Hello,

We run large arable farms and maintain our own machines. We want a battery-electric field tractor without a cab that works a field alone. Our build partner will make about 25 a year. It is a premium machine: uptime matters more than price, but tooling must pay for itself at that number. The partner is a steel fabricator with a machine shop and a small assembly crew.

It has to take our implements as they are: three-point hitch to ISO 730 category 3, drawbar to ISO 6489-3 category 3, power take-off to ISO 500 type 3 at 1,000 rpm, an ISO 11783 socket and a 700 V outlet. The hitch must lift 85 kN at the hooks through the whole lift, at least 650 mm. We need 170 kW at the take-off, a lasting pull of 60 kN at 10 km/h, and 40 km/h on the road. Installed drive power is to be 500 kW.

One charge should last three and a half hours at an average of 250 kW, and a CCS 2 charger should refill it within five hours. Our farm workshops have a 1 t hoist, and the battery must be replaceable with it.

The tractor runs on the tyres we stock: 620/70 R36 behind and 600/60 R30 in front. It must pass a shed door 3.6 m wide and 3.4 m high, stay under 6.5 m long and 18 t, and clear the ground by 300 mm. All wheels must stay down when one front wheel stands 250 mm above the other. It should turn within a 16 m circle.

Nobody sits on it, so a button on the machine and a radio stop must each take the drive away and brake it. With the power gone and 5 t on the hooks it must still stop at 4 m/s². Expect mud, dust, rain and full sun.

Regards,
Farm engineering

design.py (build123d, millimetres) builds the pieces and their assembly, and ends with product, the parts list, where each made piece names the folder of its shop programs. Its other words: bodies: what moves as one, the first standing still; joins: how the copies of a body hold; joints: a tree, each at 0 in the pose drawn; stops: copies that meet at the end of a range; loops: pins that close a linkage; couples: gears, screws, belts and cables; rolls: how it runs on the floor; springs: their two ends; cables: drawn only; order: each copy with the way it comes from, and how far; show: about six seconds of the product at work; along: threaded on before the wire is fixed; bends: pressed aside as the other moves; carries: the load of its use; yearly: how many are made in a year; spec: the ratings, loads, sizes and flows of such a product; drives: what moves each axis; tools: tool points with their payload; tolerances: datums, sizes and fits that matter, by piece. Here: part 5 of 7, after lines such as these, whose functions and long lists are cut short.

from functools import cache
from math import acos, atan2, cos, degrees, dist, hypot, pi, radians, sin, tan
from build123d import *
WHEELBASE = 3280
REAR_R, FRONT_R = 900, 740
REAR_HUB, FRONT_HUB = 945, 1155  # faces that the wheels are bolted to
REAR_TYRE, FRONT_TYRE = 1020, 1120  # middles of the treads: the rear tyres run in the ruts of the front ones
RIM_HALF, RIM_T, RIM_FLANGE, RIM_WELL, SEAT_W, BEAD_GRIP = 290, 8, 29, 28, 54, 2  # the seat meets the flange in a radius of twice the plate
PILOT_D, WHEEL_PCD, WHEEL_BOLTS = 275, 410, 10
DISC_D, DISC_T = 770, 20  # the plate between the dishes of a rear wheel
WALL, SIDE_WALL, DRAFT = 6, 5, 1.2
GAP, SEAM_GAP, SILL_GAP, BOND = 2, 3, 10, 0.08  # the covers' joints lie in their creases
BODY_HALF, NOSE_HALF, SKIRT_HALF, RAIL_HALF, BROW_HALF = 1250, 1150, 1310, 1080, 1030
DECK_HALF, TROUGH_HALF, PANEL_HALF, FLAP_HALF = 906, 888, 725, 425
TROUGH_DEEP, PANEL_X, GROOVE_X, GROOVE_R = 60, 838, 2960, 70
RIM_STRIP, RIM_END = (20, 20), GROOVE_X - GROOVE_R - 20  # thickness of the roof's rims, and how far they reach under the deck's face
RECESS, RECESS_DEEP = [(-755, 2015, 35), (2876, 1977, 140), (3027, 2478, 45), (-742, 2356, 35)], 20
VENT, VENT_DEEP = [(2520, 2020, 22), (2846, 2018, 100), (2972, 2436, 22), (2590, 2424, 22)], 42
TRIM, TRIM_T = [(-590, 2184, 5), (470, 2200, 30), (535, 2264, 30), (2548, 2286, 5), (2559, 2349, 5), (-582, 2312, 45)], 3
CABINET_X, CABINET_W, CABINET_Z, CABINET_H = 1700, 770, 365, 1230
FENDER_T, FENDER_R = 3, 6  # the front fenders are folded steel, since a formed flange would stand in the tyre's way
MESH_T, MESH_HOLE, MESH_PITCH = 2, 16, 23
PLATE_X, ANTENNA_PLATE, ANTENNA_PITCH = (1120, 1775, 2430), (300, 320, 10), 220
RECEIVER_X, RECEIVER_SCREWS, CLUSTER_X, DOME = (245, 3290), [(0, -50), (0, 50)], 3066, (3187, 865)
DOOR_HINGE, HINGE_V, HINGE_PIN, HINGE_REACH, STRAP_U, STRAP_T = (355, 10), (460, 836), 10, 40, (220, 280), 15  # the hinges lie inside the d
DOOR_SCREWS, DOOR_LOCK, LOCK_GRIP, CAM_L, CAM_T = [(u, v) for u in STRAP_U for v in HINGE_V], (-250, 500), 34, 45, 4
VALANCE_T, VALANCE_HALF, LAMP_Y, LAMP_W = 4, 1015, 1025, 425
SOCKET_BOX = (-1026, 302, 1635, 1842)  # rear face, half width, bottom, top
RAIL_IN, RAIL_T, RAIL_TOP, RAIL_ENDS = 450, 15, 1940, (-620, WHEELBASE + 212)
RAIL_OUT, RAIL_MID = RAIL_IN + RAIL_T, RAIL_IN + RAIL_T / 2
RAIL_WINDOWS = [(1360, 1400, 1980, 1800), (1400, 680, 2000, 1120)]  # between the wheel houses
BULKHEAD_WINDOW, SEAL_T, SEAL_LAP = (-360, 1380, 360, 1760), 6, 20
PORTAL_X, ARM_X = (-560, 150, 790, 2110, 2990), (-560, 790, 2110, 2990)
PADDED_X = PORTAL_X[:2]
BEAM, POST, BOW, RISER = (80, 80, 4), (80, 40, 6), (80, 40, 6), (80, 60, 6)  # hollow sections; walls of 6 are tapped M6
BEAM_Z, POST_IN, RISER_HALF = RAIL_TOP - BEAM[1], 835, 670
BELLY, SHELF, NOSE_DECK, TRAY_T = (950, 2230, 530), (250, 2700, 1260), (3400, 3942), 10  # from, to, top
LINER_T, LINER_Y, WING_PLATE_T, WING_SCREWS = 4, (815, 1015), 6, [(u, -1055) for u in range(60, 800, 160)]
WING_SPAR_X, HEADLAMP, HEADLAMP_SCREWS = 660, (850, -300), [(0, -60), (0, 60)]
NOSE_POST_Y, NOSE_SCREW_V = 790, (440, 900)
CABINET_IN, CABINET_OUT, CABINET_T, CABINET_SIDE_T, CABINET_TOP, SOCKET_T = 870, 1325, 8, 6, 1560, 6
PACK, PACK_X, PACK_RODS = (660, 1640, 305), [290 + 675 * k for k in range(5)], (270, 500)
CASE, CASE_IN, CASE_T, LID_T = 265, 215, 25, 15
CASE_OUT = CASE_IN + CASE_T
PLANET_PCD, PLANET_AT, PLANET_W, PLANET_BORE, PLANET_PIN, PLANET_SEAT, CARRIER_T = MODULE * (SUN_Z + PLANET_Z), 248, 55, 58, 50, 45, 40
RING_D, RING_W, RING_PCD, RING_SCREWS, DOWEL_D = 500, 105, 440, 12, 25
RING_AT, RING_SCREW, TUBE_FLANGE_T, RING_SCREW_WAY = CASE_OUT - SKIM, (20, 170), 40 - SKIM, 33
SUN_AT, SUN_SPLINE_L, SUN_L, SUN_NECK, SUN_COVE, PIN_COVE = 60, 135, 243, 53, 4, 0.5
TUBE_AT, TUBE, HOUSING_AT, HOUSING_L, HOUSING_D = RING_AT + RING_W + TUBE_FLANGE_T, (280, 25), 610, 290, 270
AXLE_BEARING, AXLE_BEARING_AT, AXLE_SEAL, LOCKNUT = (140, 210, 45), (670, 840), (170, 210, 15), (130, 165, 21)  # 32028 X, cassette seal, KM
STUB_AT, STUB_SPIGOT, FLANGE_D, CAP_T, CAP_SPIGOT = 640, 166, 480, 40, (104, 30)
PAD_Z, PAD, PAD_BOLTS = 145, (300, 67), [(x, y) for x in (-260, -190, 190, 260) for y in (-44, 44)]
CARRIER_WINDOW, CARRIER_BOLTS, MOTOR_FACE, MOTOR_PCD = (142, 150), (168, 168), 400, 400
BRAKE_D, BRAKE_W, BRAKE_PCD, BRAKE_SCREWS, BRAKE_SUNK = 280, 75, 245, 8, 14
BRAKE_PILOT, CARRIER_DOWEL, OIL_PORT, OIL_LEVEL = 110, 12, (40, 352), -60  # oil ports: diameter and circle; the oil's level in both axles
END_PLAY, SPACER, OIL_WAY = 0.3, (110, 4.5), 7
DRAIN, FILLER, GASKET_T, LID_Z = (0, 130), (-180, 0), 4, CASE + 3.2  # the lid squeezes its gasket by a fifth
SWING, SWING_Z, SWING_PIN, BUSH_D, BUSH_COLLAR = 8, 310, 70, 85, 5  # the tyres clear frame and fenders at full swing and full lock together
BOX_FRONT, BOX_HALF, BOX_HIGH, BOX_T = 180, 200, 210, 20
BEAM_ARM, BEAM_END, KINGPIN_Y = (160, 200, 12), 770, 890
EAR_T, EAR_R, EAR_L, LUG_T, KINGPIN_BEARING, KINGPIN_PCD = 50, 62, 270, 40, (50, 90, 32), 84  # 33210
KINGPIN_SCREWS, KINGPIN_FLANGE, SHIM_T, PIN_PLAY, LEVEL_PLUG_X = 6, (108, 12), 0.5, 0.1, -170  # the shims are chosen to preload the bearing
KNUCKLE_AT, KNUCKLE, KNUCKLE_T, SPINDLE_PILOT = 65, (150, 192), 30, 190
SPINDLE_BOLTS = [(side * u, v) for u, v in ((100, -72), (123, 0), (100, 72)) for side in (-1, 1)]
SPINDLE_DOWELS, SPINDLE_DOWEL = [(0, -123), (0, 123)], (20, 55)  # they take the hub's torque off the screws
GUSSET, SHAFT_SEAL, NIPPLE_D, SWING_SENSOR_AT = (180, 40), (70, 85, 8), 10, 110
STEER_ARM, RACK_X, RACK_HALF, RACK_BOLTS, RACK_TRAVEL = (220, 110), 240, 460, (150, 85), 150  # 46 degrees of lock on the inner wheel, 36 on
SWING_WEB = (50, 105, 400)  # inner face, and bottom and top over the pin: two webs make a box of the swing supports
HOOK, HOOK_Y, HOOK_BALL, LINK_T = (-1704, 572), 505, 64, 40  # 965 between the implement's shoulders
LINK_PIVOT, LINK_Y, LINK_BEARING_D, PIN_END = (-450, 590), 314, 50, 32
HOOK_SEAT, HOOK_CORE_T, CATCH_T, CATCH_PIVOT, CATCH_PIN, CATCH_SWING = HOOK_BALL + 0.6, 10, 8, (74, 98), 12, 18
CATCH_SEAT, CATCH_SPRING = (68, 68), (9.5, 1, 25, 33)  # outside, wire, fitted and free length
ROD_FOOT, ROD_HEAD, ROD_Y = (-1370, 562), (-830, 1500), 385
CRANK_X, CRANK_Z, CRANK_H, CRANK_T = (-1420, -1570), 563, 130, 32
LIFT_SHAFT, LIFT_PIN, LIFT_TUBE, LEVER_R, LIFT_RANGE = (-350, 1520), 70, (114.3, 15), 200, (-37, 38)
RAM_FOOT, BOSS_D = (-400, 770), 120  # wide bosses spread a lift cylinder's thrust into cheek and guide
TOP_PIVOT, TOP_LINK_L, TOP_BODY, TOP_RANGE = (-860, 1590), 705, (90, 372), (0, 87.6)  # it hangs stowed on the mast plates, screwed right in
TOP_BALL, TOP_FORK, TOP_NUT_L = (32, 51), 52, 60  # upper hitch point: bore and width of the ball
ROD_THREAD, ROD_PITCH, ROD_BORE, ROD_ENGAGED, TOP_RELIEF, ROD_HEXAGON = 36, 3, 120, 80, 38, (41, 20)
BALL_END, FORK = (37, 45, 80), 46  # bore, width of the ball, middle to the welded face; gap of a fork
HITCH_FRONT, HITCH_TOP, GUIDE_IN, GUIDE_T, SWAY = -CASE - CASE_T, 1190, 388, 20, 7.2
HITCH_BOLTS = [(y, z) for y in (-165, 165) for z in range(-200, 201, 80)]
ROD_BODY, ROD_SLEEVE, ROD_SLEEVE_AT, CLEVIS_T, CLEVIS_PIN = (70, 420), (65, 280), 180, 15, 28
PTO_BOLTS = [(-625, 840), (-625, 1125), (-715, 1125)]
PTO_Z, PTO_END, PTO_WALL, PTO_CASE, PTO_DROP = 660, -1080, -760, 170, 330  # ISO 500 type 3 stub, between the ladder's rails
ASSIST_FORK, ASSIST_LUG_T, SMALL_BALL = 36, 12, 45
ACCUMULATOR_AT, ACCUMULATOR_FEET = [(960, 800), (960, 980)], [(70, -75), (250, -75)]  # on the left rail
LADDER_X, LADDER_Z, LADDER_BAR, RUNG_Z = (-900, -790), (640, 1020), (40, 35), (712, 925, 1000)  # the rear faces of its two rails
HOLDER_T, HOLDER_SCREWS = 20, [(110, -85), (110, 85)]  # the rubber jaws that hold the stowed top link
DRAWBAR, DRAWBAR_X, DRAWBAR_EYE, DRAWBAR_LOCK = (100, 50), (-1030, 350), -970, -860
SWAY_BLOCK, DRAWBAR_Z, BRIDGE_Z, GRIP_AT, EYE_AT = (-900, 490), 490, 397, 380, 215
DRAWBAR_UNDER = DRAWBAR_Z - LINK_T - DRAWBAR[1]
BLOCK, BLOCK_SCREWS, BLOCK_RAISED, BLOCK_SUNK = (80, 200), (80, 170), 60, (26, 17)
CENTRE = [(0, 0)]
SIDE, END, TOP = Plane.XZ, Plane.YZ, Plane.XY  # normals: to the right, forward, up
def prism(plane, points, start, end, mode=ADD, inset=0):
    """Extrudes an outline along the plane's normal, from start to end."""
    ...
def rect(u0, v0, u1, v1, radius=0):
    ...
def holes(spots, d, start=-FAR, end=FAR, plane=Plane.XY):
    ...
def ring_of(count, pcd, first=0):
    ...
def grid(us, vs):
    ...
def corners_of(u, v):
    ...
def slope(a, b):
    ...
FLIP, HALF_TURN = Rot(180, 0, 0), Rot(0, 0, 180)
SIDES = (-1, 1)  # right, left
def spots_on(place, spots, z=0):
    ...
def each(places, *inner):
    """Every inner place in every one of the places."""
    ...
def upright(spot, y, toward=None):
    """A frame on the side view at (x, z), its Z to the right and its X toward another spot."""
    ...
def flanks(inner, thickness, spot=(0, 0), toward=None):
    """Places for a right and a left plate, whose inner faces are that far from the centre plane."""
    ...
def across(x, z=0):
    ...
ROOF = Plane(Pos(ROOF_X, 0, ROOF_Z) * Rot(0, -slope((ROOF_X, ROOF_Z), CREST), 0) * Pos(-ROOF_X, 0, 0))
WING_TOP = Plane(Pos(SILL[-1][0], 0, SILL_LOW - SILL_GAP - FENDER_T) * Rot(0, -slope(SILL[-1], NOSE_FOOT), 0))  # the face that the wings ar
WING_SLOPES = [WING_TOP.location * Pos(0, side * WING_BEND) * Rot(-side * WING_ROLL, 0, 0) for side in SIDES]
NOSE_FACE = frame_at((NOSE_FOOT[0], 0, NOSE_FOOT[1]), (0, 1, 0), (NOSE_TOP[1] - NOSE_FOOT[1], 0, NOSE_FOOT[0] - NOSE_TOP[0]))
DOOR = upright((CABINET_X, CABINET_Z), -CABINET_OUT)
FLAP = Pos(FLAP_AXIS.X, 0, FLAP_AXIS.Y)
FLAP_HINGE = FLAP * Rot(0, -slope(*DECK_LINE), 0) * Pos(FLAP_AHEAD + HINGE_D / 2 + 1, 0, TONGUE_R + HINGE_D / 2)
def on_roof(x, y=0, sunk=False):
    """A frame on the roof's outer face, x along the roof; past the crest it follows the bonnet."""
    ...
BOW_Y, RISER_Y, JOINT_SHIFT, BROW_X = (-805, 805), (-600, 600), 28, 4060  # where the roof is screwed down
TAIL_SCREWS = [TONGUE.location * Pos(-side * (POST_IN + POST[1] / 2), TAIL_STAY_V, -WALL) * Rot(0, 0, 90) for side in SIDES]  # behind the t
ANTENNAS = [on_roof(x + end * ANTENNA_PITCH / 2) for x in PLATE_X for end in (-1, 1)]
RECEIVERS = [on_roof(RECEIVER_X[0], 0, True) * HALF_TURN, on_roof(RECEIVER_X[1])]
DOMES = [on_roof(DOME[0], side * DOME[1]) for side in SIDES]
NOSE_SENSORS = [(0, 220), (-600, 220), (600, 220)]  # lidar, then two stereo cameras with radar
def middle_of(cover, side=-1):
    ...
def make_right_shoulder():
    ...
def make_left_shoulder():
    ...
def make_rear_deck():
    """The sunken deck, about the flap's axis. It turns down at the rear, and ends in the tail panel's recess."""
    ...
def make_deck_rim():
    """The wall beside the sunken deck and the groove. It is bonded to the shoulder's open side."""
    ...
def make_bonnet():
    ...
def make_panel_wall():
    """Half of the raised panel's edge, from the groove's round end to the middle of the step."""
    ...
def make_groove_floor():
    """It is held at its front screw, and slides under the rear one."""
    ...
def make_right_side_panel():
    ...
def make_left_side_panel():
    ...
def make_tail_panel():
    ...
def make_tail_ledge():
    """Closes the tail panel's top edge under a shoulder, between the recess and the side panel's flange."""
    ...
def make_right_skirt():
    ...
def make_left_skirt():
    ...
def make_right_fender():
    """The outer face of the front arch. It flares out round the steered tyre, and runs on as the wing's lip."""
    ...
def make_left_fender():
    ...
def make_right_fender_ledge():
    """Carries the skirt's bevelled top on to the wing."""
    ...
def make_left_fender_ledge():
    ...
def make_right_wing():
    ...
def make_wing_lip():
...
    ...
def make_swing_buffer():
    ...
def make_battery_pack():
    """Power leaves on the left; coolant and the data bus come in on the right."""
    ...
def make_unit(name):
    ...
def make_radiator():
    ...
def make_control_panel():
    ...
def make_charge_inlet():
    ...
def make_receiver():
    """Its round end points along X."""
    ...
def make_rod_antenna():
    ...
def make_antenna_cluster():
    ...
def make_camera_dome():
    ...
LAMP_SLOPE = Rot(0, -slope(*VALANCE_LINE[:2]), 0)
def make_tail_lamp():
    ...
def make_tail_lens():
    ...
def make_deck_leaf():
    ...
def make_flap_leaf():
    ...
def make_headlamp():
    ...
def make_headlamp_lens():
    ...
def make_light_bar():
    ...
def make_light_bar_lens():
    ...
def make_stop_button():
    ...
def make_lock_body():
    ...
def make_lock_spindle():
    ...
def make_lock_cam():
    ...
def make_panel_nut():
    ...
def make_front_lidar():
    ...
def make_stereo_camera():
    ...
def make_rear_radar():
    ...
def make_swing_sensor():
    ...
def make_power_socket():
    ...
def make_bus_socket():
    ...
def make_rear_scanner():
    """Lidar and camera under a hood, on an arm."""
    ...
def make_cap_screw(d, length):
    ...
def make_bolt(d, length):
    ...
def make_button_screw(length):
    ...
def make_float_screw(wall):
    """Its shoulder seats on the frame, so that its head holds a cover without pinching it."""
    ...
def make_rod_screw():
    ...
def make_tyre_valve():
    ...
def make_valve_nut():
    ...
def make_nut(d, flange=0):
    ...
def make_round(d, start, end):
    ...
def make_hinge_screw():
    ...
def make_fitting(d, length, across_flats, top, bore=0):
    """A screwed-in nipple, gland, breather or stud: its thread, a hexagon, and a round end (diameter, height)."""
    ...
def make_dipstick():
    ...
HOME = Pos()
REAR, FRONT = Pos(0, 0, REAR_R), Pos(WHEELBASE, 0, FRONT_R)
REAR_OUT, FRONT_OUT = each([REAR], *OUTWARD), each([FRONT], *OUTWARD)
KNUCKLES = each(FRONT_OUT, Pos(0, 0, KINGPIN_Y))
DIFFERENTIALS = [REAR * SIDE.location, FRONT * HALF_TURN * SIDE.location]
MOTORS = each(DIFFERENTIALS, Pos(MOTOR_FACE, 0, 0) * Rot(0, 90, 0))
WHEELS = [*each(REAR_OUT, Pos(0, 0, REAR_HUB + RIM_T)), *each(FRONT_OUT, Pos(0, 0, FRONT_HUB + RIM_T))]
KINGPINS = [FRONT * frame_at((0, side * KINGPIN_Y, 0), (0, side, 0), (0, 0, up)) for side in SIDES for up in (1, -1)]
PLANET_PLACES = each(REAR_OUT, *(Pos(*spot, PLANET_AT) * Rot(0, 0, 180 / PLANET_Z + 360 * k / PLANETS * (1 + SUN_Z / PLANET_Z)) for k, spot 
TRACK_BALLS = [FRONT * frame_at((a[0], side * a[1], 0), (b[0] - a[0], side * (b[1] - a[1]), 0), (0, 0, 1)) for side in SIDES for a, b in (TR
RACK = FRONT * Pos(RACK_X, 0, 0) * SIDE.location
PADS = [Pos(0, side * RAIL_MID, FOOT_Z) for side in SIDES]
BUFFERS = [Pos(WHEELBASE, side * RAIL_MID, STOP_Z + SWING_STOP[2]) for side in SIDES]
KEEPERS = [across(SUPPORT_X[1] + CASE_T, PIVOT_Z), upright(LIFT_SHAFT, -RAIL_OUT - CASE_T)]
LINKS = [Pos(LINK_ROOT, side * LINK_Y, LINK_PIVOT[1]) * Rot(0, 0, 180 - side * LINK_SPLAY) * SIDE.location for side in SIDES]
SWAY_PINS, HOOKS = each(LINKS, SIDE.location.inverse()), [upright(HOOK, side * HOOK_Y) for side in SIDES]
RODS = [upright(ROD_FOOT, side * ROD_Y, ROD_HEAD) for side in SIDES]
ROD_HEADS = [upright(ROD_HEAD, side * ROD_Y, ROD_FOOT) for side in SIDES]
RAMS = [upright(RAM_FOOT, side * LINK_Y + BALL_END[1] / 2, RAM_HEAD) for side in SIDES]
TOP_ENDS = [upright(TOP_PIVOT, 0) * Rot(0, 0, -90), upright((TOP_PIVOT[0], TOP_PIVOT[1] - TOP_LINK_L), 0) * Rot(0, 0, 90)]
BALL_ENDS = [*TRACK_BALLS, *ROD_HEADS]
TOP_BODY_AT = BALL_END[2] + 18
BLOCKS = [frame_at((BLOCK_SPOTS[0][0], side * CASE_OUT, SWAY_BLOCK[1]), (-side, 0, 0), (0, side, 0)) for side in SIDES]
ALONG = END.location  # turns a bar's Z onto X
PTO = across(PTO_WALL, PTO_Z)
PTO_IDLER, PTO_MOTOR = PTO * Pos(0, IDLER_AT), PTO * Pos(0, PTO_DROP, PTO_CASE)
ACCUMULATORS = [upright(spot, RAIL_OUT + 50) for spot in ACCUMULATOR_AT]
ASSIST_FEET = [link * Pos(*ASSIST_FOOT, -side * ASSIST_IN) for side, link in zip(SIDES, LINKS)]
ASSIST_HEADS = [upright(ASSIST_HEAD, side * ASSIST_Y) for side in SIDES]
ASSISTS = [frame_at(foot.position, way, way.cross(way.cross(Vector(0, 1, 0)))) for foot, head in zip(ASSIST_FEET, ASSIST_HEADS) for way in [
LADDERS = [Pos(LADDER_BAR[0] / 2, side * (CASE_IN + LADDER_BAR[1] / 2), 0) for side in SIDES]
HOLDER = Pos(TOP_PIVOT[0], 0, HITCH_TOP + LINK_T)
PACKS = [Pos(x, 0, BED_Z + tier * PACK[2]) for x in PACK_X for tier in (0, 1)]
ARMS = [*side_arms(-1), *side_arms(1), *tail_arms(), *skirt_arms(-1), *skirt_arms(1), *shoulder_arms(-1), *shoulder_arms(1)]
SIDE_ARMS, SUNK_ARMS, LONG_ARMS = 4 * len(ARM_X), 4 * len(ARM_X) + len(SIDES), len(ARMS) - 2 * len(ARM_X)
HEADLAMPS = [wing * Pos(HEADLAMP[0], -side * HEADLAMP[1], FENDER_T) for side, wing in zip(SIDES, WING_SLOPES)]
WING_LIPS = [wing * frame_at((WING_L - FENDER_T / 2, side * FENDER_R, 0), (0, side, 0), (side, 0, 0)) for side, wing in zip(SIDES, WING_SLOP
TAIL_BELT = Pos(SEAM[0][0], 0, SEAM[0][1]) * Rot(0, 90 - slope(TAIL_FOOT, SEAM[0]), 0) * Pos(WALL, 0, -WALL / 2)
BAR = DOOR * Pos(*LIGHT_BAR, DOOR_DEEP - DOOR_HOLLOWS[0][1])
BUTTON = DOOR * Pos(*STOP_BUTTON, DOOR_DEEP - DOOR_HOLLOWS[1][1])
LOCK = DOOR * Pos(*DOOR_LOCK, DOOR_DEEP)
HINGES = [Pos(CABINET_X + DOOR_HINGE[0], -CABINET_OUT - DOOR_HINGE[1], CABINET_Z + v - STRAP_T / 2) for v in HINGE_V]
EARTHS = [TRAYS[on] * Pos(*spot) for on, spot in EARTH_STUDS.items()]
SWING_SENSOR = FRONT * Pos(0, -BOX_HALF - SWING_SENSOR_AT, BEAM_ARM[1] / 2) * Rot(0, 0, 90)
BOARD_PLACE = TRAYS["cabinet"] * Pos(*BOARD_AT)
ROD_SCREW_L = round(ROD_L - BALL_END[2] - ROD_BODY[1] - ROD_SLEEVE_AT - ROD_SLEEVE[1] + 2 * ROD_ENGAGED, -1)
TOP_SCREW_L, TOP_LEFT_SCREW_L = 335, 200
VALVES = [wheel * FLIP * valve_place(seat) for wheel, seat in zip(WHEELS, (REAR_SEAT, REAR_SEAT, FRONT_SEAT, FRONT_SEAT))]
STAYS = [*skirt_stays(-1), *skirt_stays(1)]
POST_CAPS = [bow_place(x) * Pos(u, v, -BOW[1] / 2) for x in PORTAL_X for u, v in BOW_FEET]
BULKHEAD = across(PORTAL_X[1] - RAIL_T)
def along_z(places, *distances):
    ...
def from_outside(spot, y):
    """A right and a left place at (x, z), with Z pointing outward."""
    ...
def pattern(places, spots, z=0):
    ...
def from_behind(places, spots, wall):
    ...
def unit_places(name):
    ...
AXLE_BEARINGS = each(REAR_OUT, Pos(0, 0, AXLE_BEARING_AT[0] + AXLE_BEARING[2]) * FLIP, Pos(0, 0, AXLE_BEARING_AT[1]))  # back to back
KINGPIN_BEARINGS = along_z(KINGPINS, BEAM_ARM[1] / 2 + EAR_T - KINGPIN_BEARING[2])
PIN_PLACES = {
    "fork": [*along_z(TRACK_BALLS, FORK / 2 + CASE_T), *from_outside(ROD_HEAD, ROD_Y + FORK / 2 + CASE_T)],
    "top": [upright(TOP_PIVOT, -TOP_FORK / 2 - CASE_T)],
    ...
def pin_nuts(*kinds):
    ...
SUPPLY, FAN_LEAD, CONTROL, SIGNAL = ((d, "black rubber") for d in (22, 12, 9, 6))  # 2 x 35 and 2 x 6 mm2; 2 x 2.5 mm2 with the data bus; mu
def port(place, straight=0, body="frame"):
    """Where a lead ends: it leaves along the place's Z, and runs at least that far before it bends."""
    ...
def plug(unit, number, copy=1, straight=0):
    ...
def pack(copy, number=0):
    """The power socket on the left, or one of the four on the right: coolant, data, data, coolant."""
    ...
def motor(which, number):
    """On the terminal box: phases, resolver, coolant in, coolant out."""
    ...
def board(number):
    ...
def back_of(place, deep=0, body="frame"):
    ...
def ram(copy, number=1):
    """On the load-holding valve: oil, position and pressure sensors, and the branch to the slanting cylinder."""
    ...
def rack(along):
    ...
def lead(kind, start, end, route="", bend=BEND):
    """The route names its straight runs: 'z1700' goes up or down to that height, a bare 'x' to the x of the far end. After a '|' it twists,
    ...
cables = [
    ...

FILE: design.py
    lead(CONTROL, pack(8, 2), pack(6, 3), "y-900 z2520 x z"),
    lead(CONTROL, pack(6, 2), pack(4, 3), "z2220 x"),
    lead(CONTROL, pack(4, 2), pack(2, 3), "y-900 z2480 x z"),
    lead(CONTROL, pack(2, 2), pack(1, 2)),
    lead(CONTROL, pack(1, 3), pack(3, 2), "y-1100 x"),
    lead(CONTROL, pack(3, 3), pack(5, 2), "z2200 x"),
    lead(CONTROL, pack(5, 3), pack(7, 2), "y-1100 x"),
    lead(CONTROL, pack(7, 3), pack(9, 2), "y-900 z1980 x z"),
    # Stop circuit
    lead(SIGNAL, board(1), plug("Master controller", 5), "x1400 y x"),
    lead(SIGNAL, board(2), back_of(BUTTON, 45, "door"), "z410 y-1240 x2000 z1000 y | z"),
    lead(SIGNAL, board(3), plug("Navigation computer", 9), "y-1040 z1240 x z"),
    lead(SIGNAL, board(4), plug("Distribution box", 6), "z480 y-980 x1440 z1580 y x"),
    lead(SIGNAL, board(5), plug("Valve block", 7), "z480 y-940 z780 y-420 x1240 y x"),
    lead(SIGNAL, board(6), plug("Master controller", 9), "z460 y z820 x"),
    # Resolvers, position sensors and lamps
    lead(SIGNAL, plug("Master controller", 11), back_of(BAR, 0, "door"), "y-1260 z1530 x1980 z900 y | z"),
    lead(SIGNAL, plug("Inverter", 1, 1), motor("rear", 2), "x200 y z1220 x"),
    lead(SIGNAL, plug("Inverter", 4, 2), motor("pto", 2), "y240 x-40 y380 z1240 x-340 y z1195 x-460 z"),
    lead(SIGNAL, plug("Inverter", 6, 3), motor("front", 2), "x2720 z1220 x y"),
    lead(SIGNAL, plug("Master controller", 13), rack(110), "y-1000 z1260 x1920 z1700 y-420 x y"),
    lead(SIGNAL, plug("Master controller", 2), ram(1, 2), "y-1020 z1580 x1480 y-340 z1440 x120 z1220 y-400 x-600 y z"),
    lead(SIGNAL, plug("Master controller", 17), port(SWING_SENSOR * Pos(0, 0, SWING_SENSOR_H), 140, "axle swing"), "y-1020 x1520 z840 y-400 z1060 y-355 x y"),
    lead(SIGNAL, plug("Master controller", 3), back_of(LAMPS[0] * Pos(0, LAMP_LEAD)), "y-1000 x1360 z1300 x1440 z1880 y-1160 x-620 y-880 z1940 y-820 z1840 x-860 y-760 z x"),
    lead(SIGNAL, plug("Master controller", 8), back_of(LAMPS[1] * Pos(0, -LAMP_LEAD)), "z1580 y220 x940 z1420 x60 z1840 x-860 y760 z x"),
    lead(SIGNAL, plug("Master controller", 15), port(HEADLAMPS[0] * FLIP, 42), "y-1120 x1960 y-1000 z1720 y-335 x2940 z1520 x3920 y-1300 z x"),
    lead(SIGNAL, plug("Master controller", 16), port(HEADLAMPS[1] * FLIP, 42), "y-1020 x1600 z1580 y-860 x1960 y-420 z1520 x2900 y-320 x3920 y1300 z x"),
    # Guidance and sight
    lead(SIGNAL, plug("Navigation computer", 3), back_of(RECEIVERS[0]), "y-1020 x1680 y-960 z1860 y-1020 x600 y-840 z y"),
    lead(SIGNAL, plug("Navigation computer", 14), back_of(RECEIVERS[1]), "y-1060 x1820 y-1000 z1780 y-200 x3340 z y"),
    lead(SIGNAL, plug("Navigation computer", 4), back_of(ANTENNAS[0], STUD_L), "y-1040 x1540 z1580 y-840 z2600 y x"),
    lead(SIGNAL, plug("Navigation computer", 6), back_of(ANTENNAS[1], STUD_L), "y-1040 x1640 z1480 y-980 z2240 y-860 z2620 y x"),
    lead(SIGNAL, plug("Navigation computer", 7), back_of(ANTENNAS[2], STUD_L), "y-1040 z1580 x1740 y-880 x z2620 y"),
    lead(SIGNAL, plug("Navigation computer", 8), back_of(ANTENNAS[3], STUD_L), "z1580 y-920 x z2100 y-840 z2600 y"),
    lead(SIGNAL, plug("Navigation computer", 12), back_of(ANTENNAS[4], STUD_L), "z2460 x2180 y-840 z2720 y z"),
    lead(SIGNAL, plug("Navigation computer", 11), back_of(ANTENNAS[5], STUD_L), "y-1040 z1580 x2000 y-840 z2640 y x"),
    lead(SIGNAL, plug("Navigation computer", 15), back_of(on_roof(CLUSTER_X), STUD_L), "y-1060 z1580 x2060 y-980 z2400 x y-840 z2760 y"),
    lead(SIGNAL, plug("Navigation computer", 16), back_of(DOMES[0], STUD_L), "z2400 x y"),
    lead(SIGNAL, plug("Navigation computer", 10), back_of(DOMES[1], STUD_L), "y-1040 z1320 x1720 y-980 z1600 x2000 y-860 z2660 y420 x y"),
    lead(SIGNAL, plug("Navigation computer", 17), back_of(NOSE_FACE * Pos(*NOSE_SENSORS[0])), "y-1060 x1700 y-980 z1720 y z"),
    lead(SIGNAL, plug("Navigation computer", 18), back_of(NOSE_FACE * Pos(*NOSE_SENSORS[1])), "z1960 y-820 x3380 y z"),
    lead(SIGNAL, plug("Navigation computer", 13), back_of(NOSE_FACE * Pos(*NOSE_SENSORS[2])), "y-1040 z1240 y-980 x1660 z1780 x1800 y380 x y"),
    lead(SIGNAL, plug("Navigation computer", 1), back_of(RADAR), "y-1020 z1260 y-1080 x1400 y-980 z y-220 x"),
    lead(SIGNAL, plug("Navigation computer", 5), port(FITTINGS[2] * FLIP, 160), "y-1020 z1240 x1600 y-960 x1660 z1660 x1460 y-180 x y"),
]

# Rubber sheets close the cable ways, and hold each lead clear of the steel's edges. The plugs are fitted after the leads are drawn through
SEALS = {  # place and opening
    "bulkhead": (BULKHEAD * Pos(0, 0, RAIL_T), BULKHEAD_WINDOW),
    "right window": (upright((0, 0), -RAIL_OUT), RAIL_WINDOWS[0]),
    "left window": (upright((0, 0), RAIL_IN), RAIL_WINDOWS[0]),
    "ceiling": (Pos(CABINET_X, -CABINET_IN - CABINET_T, CABINET_LINE[2][0] - CABINET_T) * FLIP, CABINET_SLOT[:4]),
    "port": (TRAYS["cabinet"], CABINET_PORT[:4]),
}


def lead_seal(name):
    place, (u0, v0, u1, v1) = SEALS[name]
    with BuildPart() as part:
        prism(TOP, rect(u0, v0, u1, v1, 30), 0, SEAL_T, inset=-SEAL_LAP)
        for cable in cables:
            spots = [Plane(place).to_local_coords(spot) for _, spot, _ in cable["through"]]
            for a, b in zip(spots, spots[1:]):
                if a.Z * b.Z < 0 and u0 < a.X < u1 and v0 < a.Y < v1:
                    holes([(a.X, a.Y)], cable["d"])
    return part.part


def make_bulkhead_seal():
    return lead_seal("bulkhead")


def make_right_window_seal():
    return lead_seal("right window")


def make_left_window_seal():
    return lead_seal("left window")


def make_ceiling_seal():
    return lead_seal("ceiling")


def make_port_seal():
    return lead_seal("port")


def copies(piece, places):
    return [place * piece for place in places]


if __name__ == "__main__":
    assembly = Compound(children=[
        *copies(make_frame_rail(), flanks(RAIL_IN, RAIL_T)),  # Frame rail
        *copies(make_rail_horn(), flanks(RAIL_IN, RAIL_T)),  # Rail horn
        *copies(make_lift_doubler(), from_outside(LIFT_SHAFT, RAIL_OUT)),  # Lift doubler
        *copies(make_bearer(), [Pos(0, side * PACK_RODS[1], RAIL_TOP) for side in SIDES]),  # Bearer
        *copies(make_rail_foot(), PADS),  # Rail foot
        *copies(make_swing_support(), [across(x, PIVOT_Z) for x in SUPPORT_X]),  # Swing support
        *copies(make_swing_web(), flanks(SWING_WEB[0], BOX_T, (SUPPORT_X[0], PIVOT_Z))),  # Swing web
        *copies(make_buffer_pad(), BUFFERS),  # Buffer pad
        *copies(make_swing_stop(), BUFFERS),  # Swing stop
        BULKHEAD * make_bulkhead(),  # Bulkhead-1
        TRAYS["belly"] * make_belly_plate(),  # Belly plate-1
        TRAYS["shelf"] * make_inverter_shelf(),  # Inverter shelf-1
        TRAYS["side"] * make_side_shelf(),  # Side shelf-1
        TRAYS["nose"] * make_nose_deck(),  # Nose deck-1
        HOME * make_air_duct(),  # Air duct-1
        *copies(make_cross_beam(), [upright((x, BEAM_Z + BEAM[1] / 2), 0) for x in PORTAL_X]),  # Cross beam
        *copies(make_first_post(), [Pos(PORTAL_X[0], side * (POST_IN + POST[1] / 2), BEAM_Z) for side in SIDES]),  # First post
        *copies(make_second_post(), [Pos(PORTAL_X[1], side * (POST_IN + POST[1] / 2), BEAM_Z) for side in SIDES]),  # Second post
        *copies(make_third_post(), [Pos(PORTAL_X[2], side * (POST_IN + POST[1] / 2), BEAM_Z) for side in SIDES]),  # Third post
        *copies(make_fourth_post(), [Pos(PORTAL_X[3], side * (POST_IN + POST[1] / 2), BEAM_Z) for side in SIDES]),  # Fourth post
        *copies(make_fifth_post(), [Pos(PORTAL_X[4], side * (POST_IN + POST[1] / 2), BEAM_Z) for side in SIDES]),  # Fifth post
        *copies(make_post_cap(), POST_CAPS),  # Post cap
        *copies(make_roof_bow(), [bow_place(x) * SIDE.location for x in PORTAL_X]),  # Roof bow
        *copies(make_bow_riser(), [on_roof(x) * Pos(0, 0, -WALL - RISER[1] / 2) * SIDE.location for x in PORTAL_X[3:]]),  # Bow riser
        on_roof(BROW_X) * Pos(0, 0, -WALL - BOW[1] / 2) * SIDE.location * make_brow_bar(),  # Brow bar-1
        *copies(make_nose_post(), [Pos(0, side * NOSE_POST_Y) * NOSE_POST for side in SIDES]),  # Nose post
        *copies(make_panel_arm(), [*along_z(ARMS[:SIDE_ARMS], -SIDE_WALL), *along_z(ARMS[SIDE_ARMS:SUNK_ARMS], -WALL), *along_z(ARMS[SUNK_ARMS:LONG_ARMS], -SIDE_WALL)]),  # Panel arm
        *copies(make_shoulder_arm(), along_z(ARMS[LONG_ARMS:], -SIDE_WALL)),  # Shoulder arm
        *copies(make_skirt_stay(), each(along_z(STAYS, -SIDE_WALL), SIDE.location)),  # Skirt stay
        WING_TOP.location * make_wing_plate(),  # Wing plate-1
        WING_TOP.location * Pos(WING_SPAR_X, 0, RISER[1] / 2) * SIDE.location * make_wing_spar(),  # Wing spar-1

        *copies(make_arch_liner(), [Pos(0, y, 0) for y in (-LINER_Y[0], LINER_Y[1])]),  # Arch liner
        *copies(make_inner_liner(), [Pos(0, y, 0) for y in (-RAIL_OUT, LINER_Y[0])]),  # Inner liner
        *copies(make_front_liner(), [Pos(0, y, 0) for y in (-RAIL_OUT, LINER_Y[1])]),  # Front liner
        HOME * make_valance(),  # Valance-1
        SOCKET_FACE * make_socket_plate(),  # Socket plate-1
        *copies(make_socket_cheek(), flanks(SOCKET_BOX[1] - VALANCE_T, VALANCE_T)),  # Socket cheek
        Pos(SOCKET_BOX[0], 0, SOCKET_BOX[3]) * make_socket_lid(),  # Socket lid-1
        *copies(make_cabinet_side(), [across(CABINET_X + u) for u in (CABINET_REAR, CABINET_FRONT - CABINET_SIDE_T)]),  # Cabinet side
        TRAYS["cabinet"] * make_cabinet_wrap(),  # Cabinet wrap-1
        upright((CABINET_X, 0), 80 - CABINET_OUT) * make_cabinet_closer(),  # Cabinet closer-1
        SEALS["bulkhead"][0] * make_bulkhead_seal(),  # Bulkhead seal-1
        SEALS["right window"][0] * make_right_window_seal(),  # Right window seal-1
        SEALS["left window"][0] * make_left_window_seal(),  # Left window seal-1
        SEALS["ceiling"][0] * make_ceiling_seal(),  # Ceiling seal-1
        SEALS["port"][0] * make_port_seal(),  # Port seal-1
        *copies(make_hinge_lug(), along_z(HINGES, -STRAP_T)),  # Hinge lug
        *copies(make_door_strap(), HINGES),  # Door strap
        Pos(CABINET_X, -CABINET_OUT, CABINET_Z + DOOR_LOCK[1] - STRAP_T / 2) * make_door_keeper(),  # Door keeper-1
        middle_of("shoulder") * make_right_shoulder(),  # Right shoulder-1
        middle_of("shoulder", 1) * make_left_shoulder(),  # Left shoulder-1
        middle_of("side panel") * make_right_side_panel(),  # Right side panel-1
        middle_of("side panel", 1) * make_left_side_panel(),  # Left side panel-1
        FLAP * make_rear_deck(),  # Rear deck-1
        *copies(make_deck_rim(), flanks(TROUGH_HALF - BOND, RIM_STRIP[0])),  # Deck rim
        ROOF.location * make_bonnet(),  # Bonnet-1
        *copies(make_panel_wall(), each(along_z([ROOF.location], -(TROUGH_DEEP + WALL) / 2), FLIP, HOME)),  # Panel wall
        *copies(make_groove_floor(), each(along_z([ROOF.location], -TROUGH_DEEP - WALL / 2), FLIP, HOME)),  # Groove floor
        HOME * make_tail_panel(),  # Tail panel-1
        *copies(make_tail_ledge(), each([TAIL_BELT], FLIP, HOME)),  # Tail ledge
        *copies(make_tail_stay(), TAIL_SCREWS),  # Tail stay
        NOSE_FACE * make_nose_panel(),  # Nose panel-1
        middle_of("skirt") * make_right_skirt(),  # Right skirt-1
        middle_of("skirt", 1) * make_left_skirt(),  # Left skirt-1
        HOME * make_right_fender(),  # Right fender-1
        HOME * make_left_fender(),  # Left fender-1
        HOME * make_right_fender_ledge(),  # Right fender ledge-1
        HOME * make_left_fender_ledge(),  # Left fender ledge-1
        HOME * make_right_wing(),  # Right wing-1
        HOME * make_left_wing(),  # Left wing-1
        *copies(make_wing_lip(), WING_LIPS),  # Wing lip
        WING_SLOPES[0] * Pos(0, 0, FENDER_T + BOND) * make_right_wing_cap(),  # Right wing cap-1
        WING_SLOPES[1] * Pos(0, 0, FENDER_T + BOND) * make_left_wing_cap(),  # Left wing cap-1
        DOOR * make_cabinet_door(),  # Cabinet door-1
        FLAP * make_tail_flap(),  # Tail flap-1
        FLAP * make_flap_seal(),  # Flap seal-1
        *copies(make_deck_pad(), [bow_place(x) * Pos(0, 0, BOW[1] / 2) for x in PADDED_X]),  # Deck pad
        FLAP_HINGE * make_deck_leaf(),  # Deck leaf-1
        FLAP_HINGE * make_flap_leaf(),  # Flap leaf-1
        *copies(make_trim_strip(), flanks(BODY_HALF - RECESS_DEEP + BOND, TRIM_T)),  # Trim strip
        *copies(make_vent_mesh(), flanks(BODY_HALF - VENT_DEEP + BOND, MESH_T)),  # Vent mesh
        *copies(make_vent_bar(), flanks(BODY_HALF - VENT_DEEP + 2 * BOND + MESH_T, 2 * WALL)),  # Vent bar
        *copies(make_antenna_plate(), [on_roof(x) for x in PLATE_X]),  # Antenna plate
        *copies(make_rear_outer_dish(), along_z(WHEELS[:2], DISC_T)),  # Rear outer dish
        *copies(make_wheel_disc(), WHEELS[:2]),  # Wheel disc
        *copies(make_rear_inner_dish(), each(WHEELS[:2], FLIP)),  # Rear inner dish
        *copies(make_front_outer_dish(), WHEELS[2:]),  # Front outer dish
        *copies(make_front_inner_dish(), each(WHEELS[2:], FLIP)),  # Front inner dish
        *copies(make_case_side(), along_z([REAR * turn * SIDE.location for turn in (HOME, HALF_TURN)], CASE_IN)),  # Case side
        across(CASE - CASE_T, REAR_R) * make_case_front(),  # Case front-1
        across(-CASE, REAR_R) * make_case_back(),  # Case back-1
        REAR * Pos(0, 0, -CASE) * make_case_floor(),  # Case floor-1
        REAR * Pos(0, 0, LID_Z) * make_case_lid(),  # Case lid-1
        REAR * Pos(0, 0, CASE) * make_lid_gasket(),  # Lid gasket-1
        *copies(make_ring_gear(), along_z(REAR_OUT, RING_AT)),  # Ring gear
        *copies(make_sun_shaft(), along_z(REAR_OUT, SUN_AT)),  # Sun shaft
        *copies(make_planet_gear(), PLANET_PLACES),  # Planet gear
        *copies(make_planet_pin(), along_z(PLANET_PLACES, -END_PLAY)),  # Planet pin
        *copies(make_planet_carrier(), along_z(REAR_OUT, CARRIER_AT)),  # Planet carrier
        *copies(make_half_shaft(), along_z(REAR_OUT, CARRIER_AT)),  # Half shaft
        *copies(make_carrier_spacer(), along_z(REAR_OUT, CARRIER_AT + CARRIER_T)),  # Carrier spacer
        *copies(make_tube_flange(), along_z(REAR_OUT, TUBE_AT - TUBE_FLANGE_T)),  # Tube flange
        *copies(make_axle_tube(), along_z(REAR_OUT, TUBE_AT)),  # Axle tube
        *copies(make_bearing_housing(), along_z(REAR_OUT, HOUSING_AT)),  # Bearing housing
        *copies(make_axle_saddle(), [REAR * turn * place for turn in (HOME, HALF_TURN) for place in flanks(RAIL_MID - CASE_T / 2, CASE_T)]),  # Axle saddle
        *copies(make_axle_pad(), along_z(PADS, -CASE_T)),  # Axle pad
        *copies(make_hub_stub(), along_z(REAR_OUT, STUB_AT)),  # Hub stub
        *copies(make_wheel_flange(), along_z(REAR_OUT, FLANGE_AT)),  # Wheel flange
        *copies(make_hub_cap(), along_z(REAR_OUT, REAR_HUB)),  # Hub cap
        FRONT * across(-CASE) * make_beam_rear_cheek(),  # Beam rear cheek-1
        FRONT * across(BOX_FRONT - CASE_T) * make_beam_front_cheek(),  # Beam front cheek-1
        *copies(make_beam_side(), each([FRONT], *flanks(BOX_HALF - BOX_T, BOX_T))),  # Beam side
        *copies(make_beam_deck(), along_z([FRONT], -BOX_HIGH, BOX_HIGH - LID_T)),  # Beam deck
        *copies(make_beam_arm(), along_z(FRONT_OUT, BOX_HALF)),  # Beam arm
        *copies(make_beam_gusset(), each(KINGPINS, *flanks(GUSSET[1], BOX_T, (BOX_HALF - KINGPIN_Y, BEAM_ARM[1] / 2)))),  # Beam gusset
        *copies(make_beam_end_plate(), along_z(FRONT_OUT, BEAM_END)),  # Beam end plate
        *copies(make_kingpin_ear(), along_z(KINGPINS, BEAM_ARM[1] / 2)),  # Kingpin ear
        *copies(make_knuckle_plate(), along_z(KNUCKLES, KNUCKLE_AT)),  # Knuckle plate
        *copies(make_knuckle_lug(), along_z(KINGPINS, KNUCKLE[1] - LUG_T)),  # Knuckle lug
        *copies(make_kingpin(), each(along_z(KINGPINS, KNUCKLE[1] + SHIM_T), FLIP)),  # Kingpin
        *copies(make_kingpin_shim(), along_z(KINGPINS, KNUCKLE[1])),  # Kingpin shim
        *copies(make_steering_arm(), along_z(each(KNUCKLES, Pos(STEER_ARM[0], 0, STEER_ARM[1]) * Rot(90, 0, 0)), FORK / 2, -FORK / 2 - CASE_T)),  # Steering arm
        *copies(make_track_rod(), each(TRACK_BALLS[::2], across(BALL_END[2]))),  # Track rod
        across(SUPPORT_X[0], PIVOT_Z) * make_swing_pin(),  # Swing pin-1
        upright(LIFT_SHAFT, RAIL_OUT + CASE_T) * make_lift_pin(),  # Lift pin-1
        *copies(make_pin_keeper(), KEEPERS),  # Pin keeper
        *copies(make_pivot_bush(), each([across(WHEELBASE - CASE, PIVOT_Z) * FLIP, across(WHEELBASE + BOX_FRONT, PIVOT_Z), *from_outside(LIFT_SHAFT, TUBE_HALF)], FLIP)),  # Pivot bush
        across(HITCH_FRONT, REAR_R) * make_hitch_back_plate(),  # Hitch back plate-1
        *copies(make_hitch_cheek(), flanks(CASE_IN, CASE_T)),  # Hitch cheek
        *copies(make_link_guide(), flanks(GUIDE_IN, GUIDE_T)),  # Link guide
        *copies(make_sway_block(), BLOCKS),  # Sway block
        *copies(make_pivot_boss(), [place for y in (CASE_OUT, GUIDE_IN - BOSS_L) for place in from_outside(RAM_FOOT, y)]),  # Pivot boss
        Pos(0, 0, HITCH_TOP) * make_hitch_top_plate(),  # Hitch top plate-1
        *copies(make_mast_plate(), flanks(TOP_FORK / 2, CASE_T, TOP_PIVOT)),  # Mast plate
        PTO * make_top_link_plate(),  # Top link plate-1
        *copies(make_top_link_ear(), flanks(TOP_FORK / 2, CASE_T)),  # Top link ear
        Pos(0, 0, DRAWBAR_Z - LINK_T) * make_drawbar_plate(),  # Drawbar plate-1
        Pos(0, 0, DRAWBAR_UNDER) * make_drawbar(),  # Drawbar-1
        *copies(make_ladder_rail(), each(LADDERS, Pos(LADDER_X[0], 0, SWAY_BLOCK[1] + BLOCK[1]))),  # Ladder rail
        *copies(make_ladder_post(), each(LADDERS, Pos(LADDER_X[1], 0, LADDER_Z[0]))),  # Ladder post
        *copies(make_ladder_rung(), each(LADDERS, *(Pos(LADDER_X[0] + LADDER_BAR[0] / 2, 0, z) * Rot(0, 90, 0) for z in RUNG_Z))),  # Ladder rung
        *copies(make_assist_lug(), along_z(ASSIST_FEET, ASSIST_FORK / 2, -ASSIST_FORK / 2 - ASSIST_LUG_T)),  # Assist lug
        HOLDER * make_top_link_holder(),  # Top link holder-1
        Pos(0, 0, BRIDGE_Z - GUIDE_T) * make_drawbar_bridge(),  # Drawbar bridge-1
        *copies(make_link_swivel(), [upright(LINK_PIVOT, side * LINK_Y) for side in SIDES]),  # Link swivel
        *copies(make_link_jaw(), [*each(along_z(SWAY_PINS[:1], JAW_Z + CASE_T, -JAW_Z), FLIP), *along_z(SWAY_PINS[1:], JAW_Z, -JAW_Z - CASE_T)]),  # Link jaw
        *copies(make_lower_link(), LINKS),  # Lower link
        *copies(make_link_crank(), [Pos(-CRANK[0][0], side * CRANK[0][1], CRANK_Z) * Rot(90 + 90 * side, 0, 180 + slope(*CRANK)) * ALONG for side in SIDES]),  # Link crank
        *copies(make_link_hook(), HOOKS),  # Link hook
        *copies(make_hook_cheek(), HOOKS),  # Hook cheek
        *copies(make_hook_counter_cheek(), HOOKS),  # Hook counter cheek
        *copies(make_hook_catch(), HOOKS),  # Hook catch
        *copies(make_catch_spring(), each(HOOKS, Pos(*CATCH_SEAT) * ALONG)),  # Catch spring
        upright(LIFT_SHAFT, 0) * make_lift_tube(),  # Lift tube-1
        *copies(make_lift_arm(), [place for y in (ROD_Y - FORK / 2 - CASE_T, ROD_Y + FORK / 2) for place in flanks(y, CASE_T, LIFT_SHAFT, ROD_HEAD)]),  # Lift arm
        *copies(make_ram_lever(), flanks(LINK_Y - FORK / 2 - CASE_T, CASE_T, LIFT_SHAFT, ROD_HEAD)),  # Ram lever
        *copies(make_rod_body(), each(ROD_HEADS, across(BALL_END[2]))),  # Rod body
        *copies(make_rod_sleeve(), each(RODS, across(ROD_SLEEVE_AT))),  # Rod sleeve
        *copies(make_clevis_cheek(), along_z(RODS, ROD_SLEEVE[0] / 2, -ROD_SLEEVE[0] / 2 - CLEVIS_T)),  # Clevis cheek
        *copies(make_rod_grip(), each(RODS, *(Rot(turn, 0, 0) * Pos(GRIP_AT, ROD_SLEEVE[0] / 2) for turn in (30, 210)))),  # Rod grip
        *copies(make_rod_eye(), each(RODS, Rot(-30, 0, 0) * Pos(EYE_AT, ROD_SLEEVE[0] / 2))),  # Rod eye
        TOP_ENDS[0] * across(TOP_BODY_AT) * make_top_link_body(),  # Top link body-1
        TOP_ENDS[0] * across(TOP_BODY_AT) * make_top_link_nut(),  # Top link nut-1
        *copies(make_fork_pin(), each(PIN_PLACES["fork"], FLIP)),  # Fork pin
        *copies(make_pivot_pin(), each(PIN_PLACES["pivot"], FLIP)),  # Pivot pin
        *copies(make_lever_pin(), each(PIN_PLACES["lever"], FLIP)),  # Lever pin
        *copies(make_sway_pin(), each(PIN_PLACES["sway"], FLIP)),  # Sway pin
        *copies(make_clevis_pin(), each(PIN_PLACES["clevis"], FLIP)),  # Clevis pin
        *copies(make_assist_pin(), each(PIN_PLACES["assist"], FLIP)),  # Assist pin
        *copies(make_anchor_pin(), each(PIN_PLACES["anchor"], FLIP)),  # Anchor pin
        *copies(make_drawbar_pin(), each(PIN_PLACES["drawbar"], FLIP)),  # Drawbar pin
        *copies(make_top_pin(), each(PIN_PLACES["top"], FLIP)),  # Top pin
        *copies(make_stop_board(), along_z([BOARD_PLACE], BOARD_LIFT)),  # Stop board
        BOARD_PLACE * make_board_hood(),  # Board hood-1
        BOARD_PLACE * make_hood_gasket(),  # Hood gasket-1
        *copies(make_rear_tyre(), [upright((0, REAR_R), side * REAR_TYRE) for side in SIDES]),  # Rear tyre
        *copies(make_front_tyre(), [upright((WHEELBASE, FRONT_R), side * FRONT_TYRE) for side in SIDES]),  # Front tyre
        *copies(make_tyre_valve(), VALVES),  # Tyre valve
        *copies(make_valve_nut(), along_z(VALVES, RIM_T + 0.15)),  # Valve nut
        *copies(make_differential_carrier(), DIFFERENTIALS),  # Differential carrier
        *copies(make_bevel_pinion(), DIFFERENTIALS),  # Bevel pinion
        *copies(make_crown_wheel(), DIFFERENTIALS),  # Crown wheel
        *copies(make_side_gear(), [*REAR_OUT, *FRONT_OUT]),  # Side gear
        *copies(make_rear_stator(), MOTORS[:1]),  # Rear stator
        *copies(make_rear_rotor(), MOTORS[:1]),  # Rear rotor
        DIFFERENTIALS[0] * across(MOTOR_FACE) * make_stage_carrier(),  # Rear stage carrier-1
        *copies(make_front_stator(), MOTORS[1:]),  # Front stator
        *copies(make_front_rotor(), MOTORS[1:]),  # Front rotor
        DIFFERENTIALS[1] * across(MOTOR_FACE) * make_front_stage_carrier(),  # Front stage carrier-1
        *copies(make_brake_housing(), along_z(REAR_OUT, CASE_IN - BRAKE_W)),  # Brake housing
        *copies(make_brake_discs(), along_z(REAR_OUT, CASE_IN - BRAKE_W)),  # Brake discs
        *copies(make_axle_cup(), AXLE_BEARINGS),  # Axle cup
        *copies(make_axle_cone(), AXLE_BEARINGS),  # Axle cone
        *copies(make_axle_seal(), along_z(REAR_OUT, AXLE_BEARING_AT[1] + AXLE_BEARING[2])),  # Axle seal
        *copies(make_shaft_seal(), along_z(FRONT_OUT, BOX_HALF - BOX_T)),  # Shaft seal
        *copies(make_axle_locknut(), along_z(REAR_OUT, AXLE_BEARING_AT[0] - LOCKNUT[2])),  # Axle locknut
        *copies(make_needle_bearing(), PLANET_PLACES),  # Needle bearing
        *copies(make_kingpin_cup(), KINGPIN_BEARINGS),  # Kingpin cup
        *copies(make_kingpin_cone(), KINGPIN_BEARINGS),  # Kingpin cone
        *copies(make_hub_spindle(), KNUCKLES),  # Hub spindle
        *copies(make_front_hub(), KNUCKLES),  # Front hub
        *copies(make_hub_sun_shaft(), KNUCKLES),  # Hub sun shaft
        *copies(make_drive_shaft(), KNUCKLES),  # Drive shaft
        RACK * make_steering_barrel(),  # Steering barrel-1
        RACK * make_steering_rod(),  # Steering rod-1
        *copies(make_ball_end(), BALL_ENDS),  # Ball end
        *copies(make_end_ball(), BALL_ENDS),  # End ball
        *copies(make_ball_end(), TOP_ENDS),  # Top ball end
        *copies(make_top_ball(), TOP_ENDS),  # Top ball
        *copies(make_link_bearing(), each(LINKS, Pos(*LINK_EYE))),  # Link bearing
        *copies(make_link_ball(), RODS),  # Link ball
        *copies(make_lift_barrel(), RAMS),  # Lift barrel
        *copies(make_lift_piston(), RAMS),  # Lift piston
        *copies(make_assist_barrel(), ASSISTS),  # Assist barrel
        *copies(make_assist_piston(), ASSISTS),  # Assist piston
        *copies(make_assist_ball(), ASSIST_FEET),  # Assist ball

        *copies(make_anchor_ball(), ASSIST_HEADS),  # Anchor ball
        *copies(make_accumulator(), ACCUMULATORS),  # Accumulator
        PTO * make_pto_gearbox(),  # PTO gearbox-1
        PTO * make_pto_shaft(),  # PTO shaft-1
        PTO * make_pto_wheel(),  # PTO wheel-1
        PTO_IDLER * make_pto_idler(),  # PTO idler-1
        PTO_MOTOR * make_pto_stator(),  # PTO stator-1
        PTO_MOTOR * make_pto_rotor(),  # PTO rotor-1
        *copies(make_oil_pump(), along_z([PTO], PTO_CASE)),  # Oil pump
        *copies(make_pump_rotor(), along_z([PTO], PTO_CASE)),  # Pump rotor
        *copies(make_swing_buffer(), each(BUFFERS, FLIP)),  # Swing buffer
        *copies(make_battery_pack(), PACKS),  # Battery pack
        *copies(make_unit("Inverter"), unit_places("Inverter")),  # Inverter
        *copies(make_unit("Distribution box"), unit_places("Distribution box")),  # Distribution box
        *copies(make_unit("Converter"), unit_places("Converter")),  # Converter
        *copies(make_unit("Bus converter"), unit_places("Bus converter")),  # Bus converter
        *copies(make_unit("Charger"), unit_places("Charger")),  # Charger
        *copies(make_unit("Buffer battery"), unit_places("Buffer battery")),  # Buffer battery
        *copies(make_unit("Oil tank"), unit_places("Oil tank")),  # Oil tank
        *copies(make_unit("Valve block"), unit_places("Valve block")),  # Valve block
        *copies(make_unit("Oil filter"), unit_places("Oil filter")),  # Oil filter
        *copies(make_unit("Oil cooler"), unit_places("Oil cooler")),  # Oil cooler
        *copies(make_radiator(), unit_places("Radiator")),  # Radiator
        *copies(make_unit("Header tank"), unit_places("Header tank")),  # Header tank
        *copies(make_unit("Chiller"), unit_places("Chiller")),  # Chiller
        *copies(make_unit("Heater"), unit_places("Heater")),  # Heater
        *copies(make_unit("Coolant pump"), unit_places("Coolant pump")),  # Coolant pump
        *copies(make_unit("Master controller"), unit_places("Master controller")),  # Master controller
        *copies(make_unit("Navigation computer"), unit_places("Navigation computer")),  # Navigation computer
        *copies(make_control_panel(), unit_places("Control panel")),  # Control panel
        *copies(make_charge_inlet(), unit_places("Charge inlet")),  # Charge inlet
        *copies(make_receiver(), RECEIVERS),  # Receiver
        *copies(make_rod_antenna(), along_z(ANTENNAS, ANTENNA_PLATE[2])),  # Rod antenna
        on_roof(CLUSTER_X) * make_antenna_cluster(),  # Antenna cluster-1
        *copies(make_camera_dome(), DOMES),  # Camera dome
        *copies(make_tail_lamp(), each(LAMPS, LAMP_SLOPE.inverse())),  # Tail lamp
        *copies(make_tail_lens(), each(LAMPS, LAMP_SLOPE.inverse())),  # Tail lens
        *copies(make_headlamp(), HEADLAMPS),  # Headlamp
        *copies(make_headlamp_lens(), HEADLAMPS),  # Headlamp lens
        BAR * make_light_bar(),  # Light bar-1
        BAR * make_light_bar_lens(),  # Light bar lens-1
        BUTTON * make_stop_button(),  # Stop button-1
        LOCK * make_lock_body(),  # Lock body-1
        LOCK * make_lock_spindle(),  # Lock spindle-1
        LOCK * make_lock_cam(),  # Lock cam-1
        *copies(make_button_screw(12), from_behind([LOCK], CENTRE, LOCK_GRIP + CAM_T)),  # Cam screw
        *copies(make_panel_nut(), from_behind([BUTTON, LOCK], CENTRE, WALL)),  # Panel nut
        *copies(make_front_lidar(), spots_on(NOSE_FACE, NOSE_SENSORS[:1])),  # Front lidar
        *copies(make_stereo_camera(), spots_on(NOSE_FACE, NOSE_SENSORS[1:])),  # Stereo camera
        RADAR * make_rear_radar(),  # Rear radar-1
        SWING_SENSOR * make_swing_sensor(),  # Swing sensor-1
        *copies(make_power_socket(), FITTINGS[:1]),  # Power socket
        *copies(make_bus_socket(), FITTINGS[1:2]),  # Bus socket
        *copies(make_rear_scanner(), FITTINGS[2:]),  # Rear scanner
        *copies(make_bolt(24, 40), pattern(WHEELS[2:], ring_of(WHEEL_BOLTS, WHEEL_PCD, 90), RIM_T)),  # Wheel bolt
        *copies(make_bolt(24, 60), pattern(WHEELS[:2], ring_of(WHEEL_BOLTS, WHEEL_PCD, 90), DISC_T + RIM_T)),  # Rear wheel bolt
        *copies(make_cap_screw(*RING_SCREW), pattern(REAR_OUT, ring_of(RING_SCREWS, RING_PCD), TUBE_AT)),  # Ring screw
        *copies(make_round(DOWEL_D, 0, 150), pattern(REAR_OUT, DOWELS, CASE_IN)),  # Ring dowel
        *copies(make_cap_screw(12, 80), each(pattern(REAR_OUT, BRAKE_SPOTS, CASE_IN - BRAKE_W + BRAKE_SUNK), FLIP)),  # Brake screw
        *copies(make_cap_screw(10, 35), pattern([REAR], LID_SCREWS, LID_Z + LID_T)),  # Lid screw
        *copies(make_bolt(20, 14), [REAR * Pos(*DRAIN, -CASE) * FLIP, FRONT * FLIP * Pos(0, 0, BOX_HIGH)]),  # Oil plug
        *copies(make_bolt(20, 14), each([FRONT], *from_outside((LEVEL_PLUG_X, OIL_LEVEL), BOX_HALF))),  # Level plug
        FRONT * Pos(0, 0, BOX_HIGH) * make_fitting(20, 14, 30, (26, 25)),  # Breather plug-1
        REAR * Pos(*FILLER, LID_Z + LID_T) * make_dipstick(),  # Dipstick-1
        *copies(make_fitting(16, 14, 22, (20, 22), 10.4), pattern([REAR], BRAKE_LINES, LID_Z + LID_T)),  # Line gland
        *copies(make_fitting(NIPPLE_D, 10, 11, (6.5, 11)), [*pattern([FRONT], grid((CASE_T / 2 - CASE, BOX_FRONT - CASE_T / 2), [0]), SWING_Z + BUSH_D), Pos(LIFT_SHAFT[0], 0, LIFT_SHAFT[1] - LIFT_TUBE[0] / 2) * FLIP]),  # Grease nipple
        *copies(make_fitting(8, 8, 13, (8, EARTH_H)), EARTHS),  # Earth stud
        *copies(make_hinge_screw(), HINGES),  # Hinge screw
        *copies(make_round(CATCH_PIN, 0, LINK_T), pattern(HOOKS, [CATCH_PIVOT], -LINK_T / 2)),  # Catch pin
        *copies(make_cap_screw(16, 45), pattern(each(DIFFERENTIALS, ALONG), corners_of(*CARRIER_BOLTS), CASE + CASE_T)),  # Carrier screw
        *copies(make_cap_screw(16, 40), [*pattern(MOTORS, ring_of(4, MOTOR_PCD), MOTOR_FLANGE), *pattern([PTO_MOTOR], PTO_MOTOR_BOLTS, MOTOR_FLANGE)]),  # Motor screw
        *copies(make_bolt(20, 50), pattern(PADS, PAD_BOLTS, CASE_T)),  # Axle bolt
        *copies(make_cap_screw(16, 55), each(pattern(KNUCKLES, SPINDLE_BOLTS, KNUCKLE_AT), FLIP)),  # Spindle screw
        *copies(make_spindle_dowel(), pattern(KNUCKLES, SPINDLE_DOWELS, KNUCKLE_AT + 1)),  # Spindle dowel
        *copies(make_cap_screw(12, 40), pattern(KINGPINS, KINGPIN_SPOTS, KNUCKLE[1] + SHIM_T + KINGPIN_FLANGE[1])),  # Kingpin screw
        *copies(make_cap_screw(16, 45), pattern([FRONT * across(BOX_FRONT)], corners_of(*RACK_BOLTS), CASE_T)),  # Rack screw
        *copies(make_cap_screw(12, 30), pattern(KEEPERS, KEEPER_SCREWS + PIN_SCREWS, TRAY_T)),  # Keeper screw
        *copies(make_bolt(24, 50), from_behind([across(HITCH_FRONT, REAR_R)], HITCH_BOLTS, 0)),  # Hitch bolt
        *copies(make_bolt(20, 50), [place for spot in PTO_BOLTS for place in from_outside(spot, CASE_OUT)]),  # Gearbox bolt
        *copies(make_bolt(20, 55), from_behind([PTO], TOP_BOLTS, CASE_T)),  # Bracket bolt
        *copies(make_cap_screw(16, 45), pattern(BLOCKS, grid([0], BLOCK_SCREWS), LINK_T - BLOCK_SUNK[1])),  # Block screw
        *copies(make_cap_screw(12, 20), along_z(POST_CAPS, BOW[2])),  # Bow screw
        *copies(make_cap_screw(12, 30), pattern([PTO], PUMP_BOLTS, PTO_CASE + TRAY_T)),  # Pump screw
        *copies(make_cap_screw(12, 120), from_behind(ACCUMULATORS, ACCUMULATOR_FEET, 50)),  # Accumulator screw
        *copies(make_float_screw(HOLDER_T), pattern([HOLDER], HOLDER_SCREWS, HOLDER_T)),  # Holder screw
        *copies(make_nut(24, 51), [*pin_nuts("fork", "top", "pivot", "lever", "sway"), Pos(DRAWBAR_LOCK, 0, DRAWBAR_Z)]),  # Pin nut
        *copies(make_nut(20, 43), pin_nuts("clevis", "assist", "anchor")),  # Clevis nut
        *copies(make_rod_screw(), each(RODS, across(ROD_SLEEVE_AT + ROD_SLEEVE[1] - ROD_ENGAGED + ROD_SCREW_L))),  # Rod screw
        *copies(make_round(ROD_THREAD, -TOP_SCREW_L, 0), each(TOP_ENDS[1:], across(BALL_END[2] + TOP_SCREW_L))),  # Top link screw
